I'm back from a builder of large solar parks. They run many strings in parallel at 1500 V DC, and when one string faults, the others feed back into it. They want an inline fuse holder that plugs between a string's lead and the branch connector and hangs there in the cables. They would take 200,000 a year.

What they need:
- 30 A in 40 °C air. Most strings give 15 A, but behind the modules the air reaches 70 °C.
- A solar fuse that any wholesaler stocks. An electrician in gloves changes it on site, so at least 25 mm of it must stand clear to pull.
- At most 155 mm long, 30 mm across and 60 g with the fuse.
- Every joint holds a pull of 80 N, as the standard asks, and opens only with a tool.
- Double insulation. Unplugged, no live metal within reach of a 12 mm finger.
- IP67 when plugged in, in sun, from -40 to +85 °C.

Both ends mate with the usual 4 mm solar connectors, which are tested to IEC 62852:
- Branch connector: a mouth 9.7 mm across and 5 deep, then an 8.1 bore to 23 deep. A 4 mm pin ends 12 behind the face. Two opposite slots, 5.5 wide, lie 5.7 to 7.7 from the axis, with sills 7 behind the face.
- String lead: a barrel 8.0 across and 22.5 long, with a socket for a 4 mm pin. Its first 4.5 mm is 9.2 across and carries a seal. Two arms, 10.5 long and 5 wide, have barbs 16.4 across.

The aim is €2.50 to make, without the fuse. The maker's trade is solar connectors. They have no press that moulds one material over another, and two people on one shift must assemble the whole volume.

**Design reasoning**

## What the string does to a fuse holder

**Heat.** A 30 A solar fuse loses about 6 W and the contacts up to 1 W. With a connector over its nose, a body about 21 mm across and 140 long has π × 0.021 × 0.14 = 0.0092 m² of surface. At 12 W/m²K it rises 7 / (12 × 0.0092) = 63 K. At 15 A the loss is a quarter, and the rise about 16 K. Metal sections must therefore be generous.

**Pull.** 80 N runs through three joints in series: both ends and whatever opens for the fuse. Two arms per joint carry 40 N each.

**Time.** Two people give about 60 s of hand work per unit, so there are no screws.

## An 85 mm fuse in a 155 mm body

The common 10 x 38 solar links stop at 1000 V, so I take the 10 x 85: caps 10.3 across, 85 over all. Fuse, 23 mm bore and 22.5 mm barrel add up to 130.5 mm. That leaves 24.5 mm for everything else, so one straight axis works. Folding the fuse back beside the connectors would save length, but two 18 mm bodies side by side are 36 mm wide, over the limit of 30.

## How it opens and cools

| Option | Outcome |
|---|---|
| Fuse moulded in for life | The fuse can't be changed, and there is no press for it |
| Long lid on the side | The seal runs 2 × (87 + 14) = 202 mm, against 57 mm for a ring 18.3 across |
| Two halves screwed together | Opens by bare hand |
| Two halves pushed together, with sprung catches | Chosen: one round seal, no screws, a tool to open |
| Added aluminium sleeve for cooling, 24/21 across, 60 long | 17 g more makes 70 g, and puts touchable metal on a double-insulated product |

## The joint in the middle

The seam is 60 mm from the receptacle's face. A spigot 22 mm long stands in the plug half's collar. With the halves apart, the fuse stands 32 mm proud of the spigot, or about 30 mm proud of the collar if it comes away with that half.

Two catches, 9 wide and 1.1 thick, rise from the flange and hook over window sills by 0.7 mm. Snapping in strains them by 1.5 × 1.1 × 0.7 / 7.15² = 2.3%, and pressing them 0.3 mm clear of the sills by 1.5 × 1.1 × 1.0 / 7.15² = 3.2%. Polycarbonate takes about 4% once, but only some 2.4% repeatedly. Barbs and sills are undercut by 15°. Without that, the off-centre pull, which tilts a barb by several degrees, could slide it off. A bar 2.5 mm wide crosses each window, so the catch is to be pressed with a forked key. That key isn't in the model yet; it needs a stop that keeps the bend close to 0.7 mm, and repeated opening has to be tested.

The windows are open to the weather, so the O-ring sits beyond them, 18.5 mm above the seam. Its gap is (18.37 - 16) / 2 = 1.19 mm, which squeezes the 1.5 mm cord by about a fifth.

## Gripping the fuse without pushing on it

Springs on the fuse's ends would load the ceramic and hang on the plastic catches for years in the heat. I grip the caps round their sides instead. Each clip is a crown of six jaws, 3.2 wide and 0.5 thick, bent 0.35 mm further in than they sit. Along the strip a jaw is a cantilever of about 10 mm: 3 × 128,000 × 0.033 × 0.35 / 10³ ≈ 4 N. The stress at its foot is 4.4 × 8.6 / 0.133 ≈ 280 MPa, against a yield of 760.

Ribs between the jaws stop the cap after about 0.27 mm of travel toward a jaw, so a levered fuse brings that jaw to about 500 MPa. The end stops are 86 mm apart, so the shut halves never squeeze the ceramic.

## Contacts that float in the wall

Each contact passes through the housing's end wall and is riveted to its clip on its own shoulder. No plastic lies in the current's joint. The wall is captive between head and clip with 0.2 mm of float. Two floats make 0.4 mm and take up the joint's 0.34 mm of end play before the jaws slide on the caps.

The thinnest solid copper that carries the full current is the socket's tube: π/4 × (5.4² - 4.6²) = 6.3 mm², or 4.8 A/mm². A slotted spring band in the socket grips the mating pin.

Turning the pin from 6 mm bar would cut away about half the copper. The cost aim decides for cold heading, so both contacts are shaped as headed blanks; only the socket's lead-in and band recess are turned.

## The two ends

The nose follows the lead's barrel. Its O-ring sits on a 7.25 root in the 9.7 mouth: (9.7 - 7.25) / 2 = 1.23 mm of gap, about 18% of squeeze. Two latch arms taper from 1.5 to 1.0 mm thick and overlap the sills by 0.5. The socket goes in from the tip, which leaves a wide hole. A welded guard narrows it to 4.3 mm.

In the receptacle the bore needs draft, yet a loose bore lets a side pull rock the mating nose off its seal. Six straight ribs keep 8.1 mm, while the bore between them opens to 8.4.

## Pieces, materials, processes

| Piece | Material | Process | What it asks of the shape |
|---|---|---|---|
| Receptacle and plug housings | PC V0 | Injection moulding | Drafted bores, windows open along the pull, thick end cored by pockets; the plug's gate kept off the sealing land |
| Finger guard | PC V0 | Injection moulding | Plain bush, 1° of taper |
| Pin and socket contacts | Copper ETP, tinned | Cold heading | Stepped round blanks, hollow tails |
| Contact band | Beryllium copper, silvered | Stamping, 0.15 strip | Open seam |
| Fuse clip, two alike | Beryllium copper, silvered | Stamping, 0.5 strip | Jaws bent to an inside radius of three thicknesses |

Bought: the fuse link and two silicone O-rings, 7 x 1.5 and 15.5 x 1.5. Stock rings also avoid the moulded-on seals that the maker can't produce.

## Order of assembly

1. Set a clip between the ribs of each housing.
2. Put pin and socket in from the mating ends and roll their tails over the clips.
3. Spring the band into the socket, then weld the guard into the nose.
4. Roll on both O-rings.
5. Push the fuse into the receptacle's clip, line up catches and channels, and close.
6. Test resistance, insulation and leakage.

## Check against the brief

| Target | Verdict |
|---|---|
| 155 x 30 mm | Met: 140 x 26 |
| 60 g | Met: 53 g, of which the fuse is 18 |
| Stocked fuse, 1500 V | Not shown: the 10 x 85 link suits 1500 V, but wholesalers must be asked whether they stock it for 30 A |
| 25 mm of fuse to grip | Met: 29.8 mm at least, in either half |
| Mating sizes | Met as drawn: mouth 9.7, bore 8.1 to 23 deep, pin 12 deep; barrel 8.0 by 22.5, barbs 16.4 |
| 30 A at 40 °C | To be tested. The wall reaches about 103 °C, with no margin; above 40 °C the current must be derated. The contacts run hotter still, and their temperature must be set against the limits of plastic and mating connectors |
| 15 A at 70 °C | To be tested; wall about 86 °C |
| 80 N on each joint | Missed when hot. The latch arm's neck is worst: 40 / 5 + 40 × 0.95 / 0.83 = 54 MPa, close to yield when cold, while near 100 °C polycarbonate yields at about 40 MPa. The arm must get stronger in heat before release. The 2 mm slot must also let the 0.7 mm barb by, which leaves the neck 1.3 mm at most; with no play at all, it would still see 40 / 6.5 + 40 × 1.1 / 1.41 = 37 MPa. So a plastic has to be found that holds more when hot and still bends enough to snap in. Every joint is still to be pulled, cold and hot |
| Opens only with a tool | To be tested with bare fingertips at the barred windows, and the fuse change with key and gloves |
| 12 mm finger | Met with the halves shut: the pin is 12 mm deep, and the socket 2.3 mm behind a 4.3 mm hole. Missed once they are opened: they bare a fuse cap, so both ends must be unplugged first, which nothing enforces yet. Before release, a lock must bar opening while either end is plugged in, and plugging in while open; it has to fit in the 7 g left and adds cost |
| Double insulation | To be tested. Creepage from the upper cap to the windows is (104.2 - 82) + (82 - 72.8) = 31 mm, but from the pin's collar along the bore to the face only 1 + 23 = 24 mm. The distance required at 1500 V has yet to be compared |
| IP67, sun, -40 to +85 °C | To be tested |
| Two assemblers | To be tested by timing the line |
| €2.50 | Not costed; pieces and labour must be priced before release. Headed contacts, one clip used twice, snap joints and stock rings serve it |

The model doesn't have the changes needed before release: it still has the latch arm that is too weak when hot and the small corner at the jaw's root, and it has neither the lock nor the key with its stop.

Limits and open points:
- IP67 and the full insulation distances hold only with both ends plugged in.
- A side pull on a mated nose may leave its ring only about 11% of squeeze. The leakage test must include that pull; if it leaks, the groove's root must grow.
- The mould's parting line crosses both O-ring grooves, so flash there must be watched.
- The small corner at a jaw's root sees about twice the nominal stress, so a hard-levered fuse can make it yield locally: 2 × 500 MPa is over 760. It needs a larger radius.
- The band's eight fingers have only 1.2 mm² between them and rely on pin and socket to cool them. If they overheat in the 30 A test, they must get wider.

design.py (build123d, millimetres) builds the pieces and their assembly, and ends with product, the parts list, where each made piece names the folder of its shop programs. Its other words: bodies: what moves as one, the first standing still; joins: how the copies of a body hold; joints: a tree, each at 0 in the pose drawn; after: joints that move first; holds_by: the pair that keeps a setting, or hand, or load; stops: copies that meet at the end of a range; order: each copy with the way it comes from, and how far; show: about six seconds of the product at work; stands: false if it is held, hung or bolted down; comes_out: pulls right out; limbs: a latch, tab or flap that bends as part of its piece; yearly: how many are made in a year; spec: the ratings, loads, sizes and flows of such a product; tools: tool points with their payload.

FILE: design.py
"""Inline PV fuse holder, 1500 V DC, 30 A, for a gPV fuse link 10 x 85."""
from math import cos, radians, sin, tan

from build123d import *


# Housings: the receptacle's heights count from its face, the plug's from the rim of its collar
END_D, GRIP_D, COLLAR_D = 18, 20.2, 26
RIBBED_L, RECEPTACLE_STRAIGHT, SEAM = 27, (48, 53.5), 60
COLLAR_L, PLUG_STRAIGHT, SHOULDER = 26, (34, 39), 57.5
FLANGE_H, FLANGE_LAND, RIM_R, EDGE, LEAD_IN = 2, 1, 2, 0.3, 1
DRAFT, BORE_DRAFT, FLANGE_DRAFT, FLANK_DRAFT = 1, 0.55, 2, 4

# Flutes: rows of height, distance of the floor from the axis, and radius of the scoop
FLUTES = 12
RECEPTACLE_FLUTE = [(26.5, 8.9, 1), (30, 9, 1.6), (34, 9.2, 2.2), (38, 9.2, 2.6), (42, 9.2, 2.8),
                    (46, 9.2, 3), (50, 9.2, 2.9), (53, 9.4, 2.7), (55.5, 10.2, 2), (57.5, 12, 1.5)]
PLUG_FLUTE = [(25, 13.3, 1.5), (28, 11, 2.2), (32, 9.5, 2.8), (36, 9.2, 3), (40, 9.2, 3),
              (44, 9.2, 2.8), (48, 9.1, 2.3), (52, 9, 1.7), (55, 8.9, 1.2), (58, 8.8, 0.7)]

# Plug end: PV female of the 4 mm connector system
NOSE_D = 8
NOSE_L, STEP_D, STEP_L, STEP_BLEND = 22.5, 9.2, 4.5, 0.9
GUARD_D, GUARD_BORE, GUARD_L = 6.3, 4.3, 2  # keeps fingers off the socket
SOCKET_SETBACK = GUARD_L + EDGE  # no deeper, so that the mating pin passes the band's waist
PLUG_L = SHOULDER + NOSE_L

# Receptacle end: PV male of the 4 mm connector system
SLEEVE_D, NECK_D, WAIST_D, WAIST_Z = 12, 10.6, 15, 20.2
GROOVE_W, GROOVE_FLOOR, RAIL_X, RIB, POCKET_R = 4.2, 6.3, 3.5, 1.5, 0.5
END_WEB, WAIST_WEB, LATCH_SLOT_X = 8, 2, 5.7
MOUTH_D, MOUTH_L, BORE_D, BORE_L, PILOT_L, PIN_D, PIN_SETBACK = 9.7, 5, 8.1, 23, 3, 4, 12
BORE_RIBS, BORE_RIB_ARC = 6, 12

# Sprung arms: x of the back at root, neck and tip, x of the front, and how far the barb stands out
LATCH = dict(root=6, neck=6.5, tip=6.8, front=7.5, barb=0.7, width=5)
CATCH = dict(root=9.7, neck=9.7, tip=10, front=10.8, barb=0.9, width=9)
ARM_L, ARM_FOOT, ARM_TIP, BARB_LAND = 10.5, 0.4, 0.4, 0.8
ARM_PLAY, ARM_SIDE_PLAY, OVERTRAVEL = 0.2, 0.5, 0.15
HOOK = 15  # barbs and sills are undercut by this angle, so that a pull draws them together

# Barred windows for the barbs
SILL, LATCH_LINTEL, CATCH_LINTEL = 7, 12.2, 12.8
LATCH_BAR_X, CATCH_BAR_X, CATCH_WINDOW_X = 8.3, 12, 9.4
BAR_W = 2.5
BARB_Z = SILL + OVERTRAVEL

# Centre joint and fuse chamber
SPIGOT_D, SPIGOT_L, SPIGOT_FLAT, LAND_D, SEAL_RAMP, CATCH_SLOT_X = 18.1, 22, 8.4, 18.3, 4, 7.5
CHAMBER_D, CHAMBER_FLOOR, THROAT_D, THROAT_Z = 13, 28.5, 14.5, 30
GUIDE_D, GUIDE_W, GUIDE_RAMP, RECEPTACLE_GUIDE_L, PLUG_GUIDE_L = 10.6, 1.8, 20, 47.5, 22
GUIDE_TURN = 180 / FLUTES
RECEPTACLE_L = SEAM + SPIGOT_L

# O-rings: each is stretched 3 to 4% on the root of its groove
RING_CORD, RING_GROOVE_W, RING_GROOVE_R = 1.5, 1.9, 0.3
NOSE_RING_D, NOSE_ROOT_D, NOSE_RING_Z = 7, 7.25, SHOULDER + 2.2
JOINT_RING_D, JOINT_ROOT_D, JOINT_RING_Z = 15.5, 16, SEAM + 18.5

# Fuse 10x85 and its clips, holder 10x85
FUSE_L, CAP_D, CAP_L, CAP_R, TUBE_D, FUSE_PLAY = 85, 10.3, 10, 0.6, 9.8, 1
CLIP_T, CLIP_BASE_D, DISH_D, DISH_H = 0.5, 8.1, 5.4, 0.5
JAWS, JAW_W, JAW_X, JAW_R, JAW_L, JAW_LEAN, FLARE_ANGLE, FLARE_L = 6, 3.2, 4.1, 1.5, 6.6, 4, 25, 1.3
JAW_PRELOAD = 2.5  # degrees that a jaw is bent further than it sits: 0.35 at the cap

# Contacts: heights count from the shoulder that carries the clip, toward the tip
SHANK_D, SEAT_PLAY, END_FLOAT = 4.4, 0.1, 0.2
TAIL_D, TAIL_BORE, CLINCH_D, CLINCH_H, CLINCH_R = 3.2, 2, 4.6, 0.7, 0.5
PIN_COLLAR_D, PIN_COLLAR_H, PIN_TIP_R = 6, 1.4, 1
SOCKET_D, SOCKET_BORE, SOCKET_DEPTH, SOCKET_FLOOR, SOCKET_MOUTH_D = 5.4, 4.3, 10.5, 1.5, 4.8
RECESS_D, RECESS_L, RECESS_LIP = 4.6, 8.8, 0.6
FUSE_STOP = CLIP_T + CLINCH_H - DISH_H
FUSE_Z = CHAMBER_FLOOR + FUSE_STOP
CHAMBER_ROOF = FUSE_Z + FUSE_L + FUSE_PLAY + FUSE_STOP - SEAM
PIN_Z, SOCKET_Z = CHAMBER_FLOOR - DISH_H, CHAMBER_ROOF + DISH_H
PIN_L, SOCKET_L = PIN_Z - PIN_SETBACK, PLUG_L - SOCKET_SETBACK - SOCKET_Z
PIN_SHANK_L, SOCKET_SHANK_L = PIN_Z - BORE_L - PIN_COLLAR_H, SOCKET_L - SOCKET_DEPTH - SOCKET_FLOOR
RECESS_TOP = SOCKET_L - RECESS_LIP

# Contact band: an open polygon whose corners lie in the recess, with a waisted finger on each side
BAND_T, BAND_SIDES, BAND_RING = 0.15, 9, 1.2
FINGER_W, FINGER_FLAT, FINGER_SLOPE, FINGER_ANGLE, FINGER_R = 1, 0.4, 3.3, 3.5, 1
BAND_TURN = 360 / BAND_SIDES
BAND_CORNER_R = RECESS_D / 2 - FINGER_W / 2 / sin(radians(BAND_TURN / 2))
BAND_APOTHEM = BAND_CORNER_R + FINGER_W / 2 / tan(radians(BAND_TURN / 2))


def drafted(length, angle=BORE_DRAFT):
    return length * tan(radians(angle))


def revolved(points):
    """The solid between the axis and an outline of radii and heights."""
    with BuildPart() as solid:
        with BuildSketch(Plane.XZ):
            Polygon((0, points[0][1]), *points, (0, points[-1][1]), align=None)
        revolve(axis=Axis.Z)
    return solid.part


def ring_groove(r, root_d, z):
    """Corners of an O-ring's groove in a wall of radius r, going up."""
    half, flank = RING_GROOVE_W / 2, drafted(r - root_d / 2, FLANK_DRAFT)
    return [(r, z - half - flank), (root_d / 2, z - half), (root_d / 2, z + half), (r, z + half + flank)]


def groove_root(sketch, root_d):
    return [corner for corner in sketch.vertices() if abs(corner.X - root_d / 2) < 1e-6]


def flutes(rows):
    """The scoops round a grip."""
    with BuildPart() as flute:
        for z, floor, r in rows:
            with BuildSketch(Plane.XY.offset(z)), Locations((floor + r, 0)):
                Circle(r)
        loft()
    return [Rot(Z=(k + 0.5) * 360 / FLUTES) * flute.part for k in range(FLUTES)]


def arms(z, root, neck, tip, front, barb, width):
    """Two sprung arms with hooked outward barbs, standing on height z."""
    with BuildPart() as pair:
        with BuildSketch(Plane.XZ), Locations((0, z)):
            Polygon((root, ARM_FOOT), (root - EDGE, -EDGE), (front + EDGE, -EDGE), (front, ARM_FOOT),
                    (front, BARB_Z + drafted(barb, HOOK)), (front + barb, BARB_Z), (front + barb, BARB_Z + BARB_LAND),
                    (tip + ARM_TIP, ARM_L), (tip, ARM_L), (neck, SILL), align=None)
        extrude(amount=width / 2, taper=BORE_DRAFT)
        mirror(about=Plane.XZ)
        mirror(about=Plane.YZ)
    return pair.part


def channels(length, back, arm):
    """Two ways for a pair of arms, from a housing's end up into its windows."""
    front = arm["front"] + ARM_PLAY - drafted(length - SILL)
    with BuildPart() as ways:
        with BuildSketch(Plane.XY.offset(length)), PolarLocations(back, 2):
            Rectangle(front - back, arm["width"] + ARM_SIDE_PLAY, align=(Align.MIN, Align.CENTER))
        extrude(amount=-length, taper=-BORE_DRAFT)
    return ways.part


def guide_ribs(floor, length):
    """Ribs that rise from a chamber's floor between the clip's jaws; they lead the fuse in and bear its side load."""
    depth = (LAND_D - GUIDE_D) / 2
    ramp = depth / tan(radians(GUIDE_RAMP))
    with BuildPart() as ribs:
        with BuildSketch(floor), PolarLocations(GUIDE_D / 2, JAWS):
            Rectangle(depth, GUIDE_W, align=(Align.MIN, Align.CENTER))
        extrude(amount=length + ramp, taper=BORE_DRAFT)
        with Locations(floor.offset(length)):
            Cone(GUIDE_D / 2, LAND_D / 2, ramp, align=(Align.CENTER, Align.CENTER, Align.MIN), mode=Mode.SUBTRACT)
    return Rot(Z=GUIDE_TURN) * ribs.part


def bore_ribs():
    """Low straight ribs hold the drafted bore at the standard's size, so that a side pull can't rock the nose off its seal."""
    crest, root = BORE_D / 2, BORE_D / 2 + EDGE
    with BuildPart() as rib:
        with BuildSketch(Plane.XZ):
            Polygon((root, MOUTH_L), (root, BORE_L), (crest, BORE_L), (crest, MOUTH_L + LEAD_IN / 2), align=None)
        revolve(axis=Axis.Z, revolution_arc=BORE_RIB_ARC)
    return [Rot(Z=k * 360 / BORE_RIBS - BORE_RIB_ARC / 2) * rib.part for k in range(BORE_RIBS)]


def contact_seat(floor, way, shank_l, head_d):
    """Corners from a chamber's floor, past the clip's dish and the contact's shank, to the ledge under its head."""
    dish, seat = DISH_D / 2 + EDGE, (SHANK_D + SEAT_PLAY) / 2
    sunk, ledge = floor + way * DISH_H, floor + way * (DISH_H + shank_l - END_FLOAT)
    return [(CHAMBER_D / 2, floor - way * LEAD_IN / 2), ((CHAMBER_D - LEAD_IN) / 2, floor), (dish + DISH_H, floor),
            (dish, sunk), (seat + drafted(shank_l), sunk), (seat, ledge), ((head_d + SEAT_PLAY) / 2, ledge)]


def pockets(x, z0, z1, web=0, web_x=0, sleeve=0, arm=None):
    """Four drafted pockets outside x; they leave a web from web_x outward, a round sleeve, and a sloped sill for an arm."""
    with BuildPart() as room:
        with BuildSketch(Plane.XZ), Locations((x, z0)):
            RectangleRounded(COLLAR_D / 2, z1 - z0, POCKET_R, align=Align.MIN)
        extrude(amount=COLLAR_D / 2, taper=-DRAFT)
        if arm:
            edge, top = arm["front"] + ARM_PLAY, z0 + drafted(LEAD_IN, HOOK)
            with BuildSketch(Plane.XZ):
                Polygon((edge - LEAD_IN, top), (web_x, z0 - drafted(web_x - edge, HOOK)), (web_x, top), align=None)
            extrude(amount=COLLAR_D / 2, taper=-DRAFT)
        if web:
            with Locations((web_x + COLLAR_D / 2, 0, z0)):
                Box(COLLAR_D, web, COLLAR_D, mode=Mode.SUBTRACT)
        if sleeve:
            with Locations((0, 0, z0)):
                Cylinder(sleeve / 2, COLLAR_D, mode=Mode.SUBTRACT)
        mirror(about=Plane.XZ)
        mirror(about=Plane.YZ)
    return room.part


def plug_hollow():
    land, land_top = LAND_D / 2, SPIGOT_L + EDGE
    seat = contact_seat(CHAMBER_ROOF, 1, SOCKET_SHANK_L, SOCKET_D)
    mouth, guard, (bore, ledge) = land + drafted(land_top), PLUG_L - GUARD_L, seat[-1]
    with BuildPart() as hollow:
        # Sealing land, fuse chamber, contact seat, bore of the nose and seat of the finger guard
        add(revolved([(mouth + LEAD_IN / 2, 0), (mouth, LEAD_IN), (land, land_top), (THROAT_D / 2, THROAT_Z),
                      *seat, (bore + drafted(guard - ledge), guard),
                      (GUARD_D / 2 - drafted(GUARD_L, DRAFT), guard), (GUARD_D / 2, PLUG_L)]))
        add(guide_ribs(-Plane.XY.offset(CHAMBER_ROOF), PLUG_GUIDE_L), mode=Mode.SUBTRACT)
        # Channels key the halves by the catches; a ramp leads the O-ring from them into its land
        add(channels(CATCH_LINTEL + EDGE, CATCH_SLOT_X, CATCH))
        with BuildSketch(Plane.XZ), Locations((0, CATCH_LINTEL)):
            Polygon((-CATCH["tip"], 0), (CATCH["tip"], 0), (CATCH_SLOT_X, SEAL_RAMP), (-CATCH_SLOT_X, SEAL_RAMP), align=None)
        extrude(amount=(CATCH["width"] + ARM_SIDE_PLAY) / 2, both=True)
    return hollow.part


def receptacle_hollow():
    mouth, slope, bore, pilot = MOUTH_D / 2, drafted(MOUTH_L / 2), BORE_D / 2, BORE_L - PILOT_L
    rim = CHAMBER_D / 2 + drafted(RECEPTACLE_L - CHAMBER_FLOOR)
    with BuildPart() as hollow:
        # Mouth and bore for the mating nose, contact seat and fuse chamber
        add(revolved([(mouth + LEAD_IN / 2, 0), (mouth + slope, LEAD_IN), (mouth - slope, MOUTH_L),
                      (bore + drafted(pilot - MOUTH_L), MOUTH_L), (bore, pilot), (bore, BORE_L), (PIN_COLLAR_D / 2 + EDGE, BORE_L),
                      *reversed(contact_seat(CHAMBER_FLOOR, -1, PIN_SHANK_L, PIN_COLLAR_D)),
                      (rim, RECEPTACLE_L - LEAD_IN), (rim + EDGE, RECEPTACLE_L)]))
        add(bore_ribs(), mode=Mode.SUBTRACT)
        add(guide_ribs(Plane.XY.offset(CHAMBER_FLOOR), RECEPTACLE_GUIDE_L), mode=Mode.SUBTRACT)
        add(channels(SILL + EDGE, LATCH_SLOT_X, LATCH))
    return hollow.part


def make_plug_housing():
    collar, grip, end, step, nose = COLLAR_D / 2, GRIP_D / 2, END_D / 2, STEP_D / 2, NOSE_D / 2
    with BuildPart() as housing:
        with BuildSketch(Plane.XZ) as section:
            with BuildLine():
                wall = Polyline((0, 0), (collar - EDGE, 0), (collar, EDGE), (collar, COLLAR_L - RIM_R / 2))
                rim = RadiusArc(wall @ 1, (collar - EDGE, COLLAR_L), -RIM_R)
                straight = Line(*[(grip, z) for z in PLUG_STRAIGHT])
                TangentArc(straight @ 0, rim @ 1, tangent=(0, -1))
                taper = TangentArc(straight @ 1, (end, SHOULDER - drafted(end - step, DRAFT)), tangent=(0, 1))
                seal = Polyline(taper @ 1, (step, SHOULDER), *ring_groove(step, NOSE_ROOT_D, NOSE_RING_Z),
                                (step, SHOULDER + STEP_L - STEP_BLEND))
                blend = TangentArc(seal @ 1, (nose, SHOULDER + STEP_L), tangent=(0, 1))
                Polyline(blend @ 1, (nose, PLUG_L - EDGE), (nose - EDGE, PLUG_L), (0, PLUG_L), (0, 0))
            make_face()
            fillet(groove_root(section, NOSE_ROOT_D), RING_GROOVE_R)
        revolve(axis=Axis.Z)
        add(flutes(PLUG_FLUTE), mode=Mode.SUBTRACT)
        add(pockets(CATCH_WINDOW_X, SILL, CATCH_LINTEL, BAR_W, CATCH_BAR_X, arm=CATCH), mode=Mode.SUBTRACT)
        add(plug_hollow(), mode=Mode.SUBTRACT)
        add(arms(SHOULDER, **LATCH))
    return housing.part


def make_receptacle_housing():
    flange, grip, end, spigot = COLLAR_D / 2, GRIP_D / 2, END_D / 2, SPIGOT_D / 2
    foot = spigot + drafted(SPIGOT_L)
    with BuildPart() as housing:
        with BuildSketch(Plane.XZ) as section:
            with BuildLine():
                face = Polyline((0, 0), (end - EDGE, 0), (end, EDGE), (end, LATCH_LINTEL + RIB))
                waist = ThreePointArc(face @ 1, (WAIST_D / 2, WAIST_Z), (end, RIBBED_L))
                straight = Line(*[(grip, z) for z in RECEPTACLE_STRAIGHT])
                TangentArc(straight @ 0, waist @ 1, tangent=(0, -1))
                flare = TangentArc(straight @ 1, (flange - EDGE, SEAM - FLANGE_H), tangent=(0, 1))
                rim = RadiusArc(flare @ 1, (flange, SEAM - FLANGE_LAND), -RIM_R)
                Polyline(rim @ 1, (flange, SEAM - drafted(flange - foot, FLANGE_DRAFT)), (foot, SEAM),
                         *ring_groove(spigot, JOINT_ROOT_D, JOINT_RING_Z), (spigot, RECEPTACLE_L - LEAD_IN),
                         (spigot - LEAD_IN / 2, RECEPTACLE_L), (0, RECEPTACLE_L), (0, 0))
            make_face()
            fillet(groove_root(section, JOINT_ROOT_D), RING_GROOVE_R)
        revolve(axis=Axis.Z)
        add(flutes(RECEPTACLE_FLUTE), mode=Mode.SUBTRACT)
        # Ribbed end: end pockets, latch windows, two rows of pockets in the waist, grooves between the rails
        add([pockets(RAIL_X, RIB, SILL - RIB, END_WEB, sleeve=SLEEVE_D),
             pockets(RAIL_X, SILL, LATCH_LINTEL, BAR_W, LATCH_BAR_X, sleeve=NECK_D, arm=LATCH),
             pockets(RAIL_X, LATCH_LINTEL + RIB, WAIST_Z - RIB / 2, WAIST_WEB, sleeve=NECK_D),
             pockets(RAIL_X, WAIST_Z + RIB / 2, RIBBED_L, WAIST_WEB, sleeve=NECK_D)], mode=Mode.SUBTRACT)
        for side in (Plane.XZ, -Plane.XZ):
            with BuildSketch(side.offset(GROOVE_FLOOR)):
                Rectangle(GROOVE_W, 2 * RIBBED_L)
            extrude(amount=end, taper=-DRAFT, mode=Mode.SUBTRACT)
        # Flats on the spigot give the catches room to bend
        add(pockets(SPIGOT_FLAT, SEAM + RIB, SEAM + CATCH_LINTEL), mode=Mode.SUBTRACT)
        add(receptacle_hollow(), mode=Mode.SUBTRACT)
        add(arms(SEAM, **CATCH))
    return housing.part


def make_finger_guard():
    """A bush that narrows the nose once the socket is in, and leads the mating pin."""
    # Drawn as welded, without the bead that the ultrasonic horn melts
    outside, bore = GUARD_D / 2, GUARD_BORE / 2
    with BuildPart() as guard:
        with BuildSketch(Plane.XZ):
            Polygon((bore, 0), (outside - drafted(GUARD_L, DRAFT), 0), (outside, GUARD_L),
                    (bore + EDGE, GUARD_L), (bore, GUARD_L - EDGE), align=None)
        revolve(axis=Axis.Z)
    return guard.part


def riveted_shank(length):
    """What both contacts share: a shank through the housing's wall, and a hollow tail that is rolled over the clip."""
    with BuildPart() as shank:
        with BuildSketch():
            Circle(SHANK_D / 2)
        extrude(amount=length)
        for d, z, h in ((TAIL_D, 0, CLIP_T), (CLINCH_D, -CLIP_T, CLINCH_H)):
            with BuildSketch(Plane.XY.offset(z)):
                Circle(d / 2)
                Circle(TAIL_BORE / 2, mode=Mode.SUBTRACT)
            extrude(amount=-h)
        fillet(shank.edges().group_by(Axis.Z)[0], CLINCH_R)
    return shank.part


def make_pin_contact():
    with BuildPart() as pin:
        add(riveted_shank(PIN_SHANK_L))
        with BuildSketch(Plane.XY.offset(PIN_SHANK_L)):
            Circle(PIN_COLLAR_D / 2)
        extrude(amount=PIN_COLLAR_H)
        with BuildSketch():
            Circle(PIN_D / 2)
        extrude(amount=PIN_L)
        fillet(pin.edges().sort_by(Axis.Z)[-1], PIN_TIP_R)
    return pin.part


def make_socket_contact():
    with BuildPart() as socket:
        add(riveted_shank(SOCKET_SHANK_L))
        with BuildSketch(Plane.XY.offset(SOCKET_SHANK_L)):
            Circle(SOCKET_D / 2)
        extrude(amount=SOCKET_FLOOR + SOCKET_DEPTH)
        with Locations((0, 0, SOCKET_L)):
            CounterSinkHole(SOCKET_BORE / 2, SOCKET_MOUTH_D / 2, SOCKET_DEPTH, counter_sink_angle=90)
        with BuildSketch(Plane.XY.offset(RECESS_TOP)):
            Circle(RECESS_D / 2)
        extrude(amount=-RECESS_L, mode=Mode.SUBTRACT)
    return socket.part


def make_fuse_clip():
    """A dished base with a crown of flared jaws, each of which presses on the cap with about 4 N."""
    with BuildPart() as jaw:
        with BuildSketch(Plane.XZ):
            with BuildLine():
                foot = Line((DISH_D / 2 + DISH_H + EDGE, CLIP_T), (JAW_X, CLIP_T))
                heel = JernArc(foot @ 1, foot % 1, JAW_R, 90 + JAW_LEAN)
                leg = Line(heel @ 1, heel @ 1 + (heel % 1) * JAW_L)
                knee = JernArc(leg @ 1, leg % 1, JAW_R + CLIP_T, -FLARE_ANGLE)
                Line(knee @ 1, knee @ 1 + (knee % 1) * FLARE_L)
                offset(amount=CLIP_T, side=Side.RIGHT)
            make_face()
        extrude(amount=JAW_W / 2, both=True)
    underside = [(TAIL_D / 2, -DISH_H), (DISH_D / 2, -DISH_H), (DISH_D / 2 + DISH_H, 0), (CLIP_BASE_D / 2, 0)]
    with BuildPart() as clip:
        with BuildSketch(Plane.XZ):
            Polygon(*underside, *[(r, z + CLIP_T) for r, z in reversed(underside)], align=None)
        revolve(axis=Axis.Z)
        with PolarLocations(0, JAWS, start_angle=180 / JAWS):
            add(jaw.part)
    return clip.part


def make_contact_band():
    """At rest, the waist of the fingers is 0.3 smaller than the mating pin."""
    x, knee = BAND_APOTHEM, BAND_RING + FINGER_FLAT
    dip, run = FINGER_SLOPE * sin(radians(FINGER_ANGLE)), FINGER_SLOPE * cos(radians(FINGER_ANGLE))
    with BuildPart() as finger:
        with BuildSketch(Plane.XZ):
            with BuildLine():
                FilletPolyline((x, 0), (x, knee), (x - dip, knee + run), (x, knee + 2 * run),
                               (x, knee + 2 * run + FINGER_FLAT), radius=FINGER_R)
                offset(amount=BAND_T, side=Side.LEFT)
            make_face()
        extrude(amount=FINGER_W / 2, both=True)
    with BuildPart() as corner:
        with BuildSketch(Plane.XZ), Locations((BAND_CORNER_R - BAND_T, 0)):
            Rectangle(BAND_T, BAND_RING, align=Align.MIN)
        revolve(axis=Axis.Z, revolution_arc=BAND_TURN)
    # One side is left open, so that the band can shrink to pass the socket's lip
    sides = PolarLocations(0, BAND_SIDES).locations[:-1]
    with BuildPart() as band:
        with Locations(*sides):
            add(finger.part)
        with Locations(*sides[:-1]), Locations((x - BAND_CORNER_R, FINGER_W / 2)):
            add(corner.part)
    return band.part


def make_o_ring(bore):
    # Drawn round and unstretched; in its land the cord is squeezed by a fifth
    with BuildPart() as ring:
        Torus((bore + RING_CORD) / 2, RING_CORD / 2)
    return ring.part


def make_fuse_tube():
    # The bought link is drawn solid, without its element and sand
    with BuildPart() as tube:
        with BuildSketch():
            Circle(TUBE_D / 2)
        extrude(amount=FUSE_L - 2 * CAP_L)
    return tube.part


def make_fuse_cap():
    with BuildPart() as cap:
        with BuildSketch():
            Circle(CAP_D / 2)
        extrude(amount=CAP_L)
        fillet(cap.edges().sort_by(Axis.Z)[0], CAP_R)
    return cap.part


if __name__ == "__main__":
    fuse_clip, fuse_cap = make_fuse_clip(), make_fuse_cap()
    assembly = Compound(children=[
        Location() * make_receptacle_housing(),  # Receptacle housing-1
        Location((0, 0, SEAM)) * make_plug_housing(),  # Plug housing-1
        Location((0, 0, SEAM + PLUG_L - GUARD_L)) * make_finger_guard(),  # Finger guard-1
        Location((0, 0, PIN_Z), (180, 0, 0)) * make_pin_contact(),  # Pin contact-1
        Location((0, 0, SEAM + SOCKET_Z)) * make_socket_contact(),  # Socket contact-1
        Location((0, 0, SEAM + SOCKET_Z + RECESS_TOP), (180, 0, 0)) * make_contact_band(),  # Contact band-1
        Location((0, 0, CHAMBER_FLOOR), (0, 0, GUIDE_TURN)) * fuse_clip,  # Fuse clip-1
        Location((0, 0, SEAM + CHAMBER_ROOF), (180, 0, -GUIDE_TURN)) * fuse_clip,  # Fuse clip-2
        Location((0, 0, FUSE_Z + CAP_L)) * make_fuse_tube(),  # Fuse tube-1
        Location((0, 0, FUSE_Z)) * fuse_cap,  # Fuse cap-1
        Location((0, 0, FUSE_Z + FUSE_L), (180, 0, 0)) * fuse_cap,  # Fuse cap-2
        Location((0, 0, SEAM + NOSE_RING_Z)) * make_o_ring(NOSE_RING_D),  # Nose O-ring-1
        Location((0, 0, JOINT_RING_Z)) * make_o_ring(JOINT_RING_D),  # Joint O-ring-1
    ])

UP, DOWN = [0, 0, 1], [0, 0, -1]
SIDES = {"left": -1, "right": 1}
LATCH_PRESSED, CATCH_PRESSED = 6.5, 8.2  # degrees at which a barb is 0.3 clear of its sill
OPENED, DRAWN = 112, 54  # travel of the plug half and of the fuse
HOUSING = {"material": "PC V0", "finish": "#2e2f32 plastic"}  # a UV-stable PC or PPO
CONTACT = {"material": "copper ETP", "finish": "tin", "set": True}
# Mill-hardened strip: the band TM06, yield 950 MPa; the clips TM04, 760 MPa, which takes their bends
SPRING = {"material": "beryllium copper", "finish": "silver", "flexible": True}
SEAL = {"material": "silicone", "finish": "#b8342a rubber"}
FUSE = "gPV fuse link 10x85, 1500 V DC, 30 A"


def limbs(name, copy, origin, z, arm, pressed):
    back, front = arm["root"] - EDGE, arm["front"] + arm["barb"] + EDGE
    return [{"name": f"{side} {name}", "of": copy, "at": [s * (arm["root"] + arm["front"]) / 2, 0, origin + z],
             "axis": [0, -s, 0], "range": [0, pressed],
             "box": [[min(s * back, s * front), -arm["width"], z + ARM_PLAY / 2],
                     [max(s * back, s * front), arm["width"], z + ARM_L + EDGE]]}
            for side, s in SIDES.items()]


def both(name, angle):
    return {f"{side} {name}": angle for side in SIDES}


product = {
    "name": "Inline PV fuse holder",
    "yearly": 200000,
    "pieces": {
        "Receptacle housing": {"folder": "receptacle_housing", **HOUSING},
        "Plug housing": {"folder": "plug_housing", **HOUSING},
        "Finger guard": {"folder": "finger_guard", **HOUSING},
        "Pin contact": {"folder": "pin_contact", **CONTACT},
        "Socket contact": {"folder": "socket_contact", **CONTACT},
        "Contact band": {"folder": "contact_band", **SPRING},
        "Fuse clip": {"folder": "fuse_clip", **SPRING},
        "Fuse tube": {"bought": FUSE, "material": "ceramic steatite", "finish": "white ceramic", "grams": 12},
        "Fuse cap": {"bought": FUSE, "material": "copper", "finish": "silver", "grams": 3},
        "Nose O-ring": {"bought": f"ORING {NOSE_RING_D}x{RING_CORD}", **SEAL},
        "Joint O-ring": {"bought": f"ORING {JOINT_RING_D}x{RING_CORD}", **SEAL},
    },
    "bodies": {"receptacle": ["Receptacle housing-1", "Pin contact-1", "Fuse clip-1", "Joint O-ring-1"],
               "plug": ["Plug housing-1", "Finger guard-1", "Socket contact-1", "Contact band-1", "Fuse clip-2", "Nose O-ring-1"],
               "fuse": ["Fuse tube-1", "Fuse cap-1", "Fuse cap-2"]},
    # Each contact is riveted to its clip through the housing's wall, which lies captive between head and clip;
    # the rivet closes on the contact's shoulder, so no plastic is in the current's joint
    "joins": [["Pin contact-1", "Fuse clip-1", "stake"], ["Socket contact-1", "Fuse clip-2", "stake"],
              ["Contact band-1", "Socket contact-1", "snap"], ["Finger guard-1", "Plug housing-1", "weld"]],
    "limbs": [*limbs("catch", "Receptacle housing-1", 0, SEAM, CATCH, CATCH_PRESSED),
              *limbs("latch", "Plug housing-1", SEAM, SHOULDER, LATCH, LATCH_PRESSED)],
    # A hand carries each only on its way: shut, the catches hold the plug half and the clips grip the fuse
    # The fuse can also turn in its clips, and may come away with either half
    "joints": [{"name": "open", "type": "slide", "on": "receptacle", "moves": "plug", "at": [0, 0, SEAM], "axis": UP,
                "range": [0, OPENED], "comes_out": True, "after": both("catch", CATCH_PRESSED), "holds_by": "hand"},
               {"name": "draw", "type": "slide", "on": "receptacle", "moves": "fuse", "at": [0, 0, FUSE_Z], "axis": UP,
                "range": [0, DRAWN], "comes_out": True, "after": {"open": OPENED}, "holds_by": "hand"}],
    "stops": [{"joint": "open", "at": 0, "between": ["Plug housing-1", "Receptacle housing-1"]},
              {"joint": "draw", "at": 0, "between": ["Fuse cap-1", "Pin contact-1"]}],
    "order": [{"put": ["Receptacle housing-1"]},
              {"put": ["Fuse clip-1"], "from": UP, "travel": 60},
              {"put": ["Pin contact-1"], "from": DOWN, "travel": 35},
              {"put": ["Joint O-ring-1"], "from": UP, "travel": 10},
              {"put": ["Fuse tube-1", "Fuse cap-1", "Fuse cap-2"], "from": UP, "travel": 60},
              {"group": "plug", "steps": [{"put": ["Plug housing-1"]},
                                          {"put": ["Fuse clip-2"], "from": DOWN, "travel": 60},
                                          {"put": ["Socket contact-1"], "from": UP, "travel": 30},
                                          {"put": ["Contact band-1"], "from": UP, "travel": 20},
                                          {"put": ["Finger guard-1"], "from": UP, "travel": 5},
                                          {"put": ["Nose O-ring-1"], "from": UP, "travel": 25}]},
              {"put": ["@plug"], "from": UP, "travel": 60}],
    # A fuse change: unlatch from the string, press the catches, open, draw the fuse, refit and close
    "show": [{"move": both("latch", LATCH_PRESSED), "seconds": 0.3}, {"move": both("latch", 0), "seconds": 0.3},
             {"move": both("catch", CATCH_PRESSED), "seconds": 0.4}, {"move": {"open": OPENED}, "seconds": 1.5},
             {"move": both("catch", 0), "seconds": 0.1}, {"move": {"draw": DRAWN}, "seconds": 0.8},
             {"move": {"draw": 0}, "seconds": 0.8}, {"move": both("catch", CATCH_PRESSED), "seconds": 0.1},
             {"move": {"open": 0}, "seconds": 1.5}, {"move": both("catch", 0), "seconds": 0.3}],
    "stands": False,  # it hangs in the string's cables
    # IP67 holds with both ends mated; like its fuse, it carries 30 A in air up to 40 C and is derated above
    "spec": {"size": [COLLAR_D, COLLAR_D, SEAM + PLUG_L], "grams": 53,
             "volts": 1500, "amps": 30, "hz": 0, "ka": 20, "watts_lost": 7, "ip": 67,
             "loads": [{"on": "Plug housing-1", "newtons": 80, "way": UP}],
             "mates": [["Plug housing-1", "PV female", [0, 0, SEAM + SHOULDER], UP],
                       ["Receptacle housing-1", "PV male", [0, 0, 0], DOWN],
                       ["Fuse clip-1", "holder 10x85"], ["Fuse tube-1", "fuse 10x85"]],
             "swap": {"pull": UP, "grip": "Plug housing-1", "release": "left catch and right catch",
                      "live": False, "tools": True}},
}
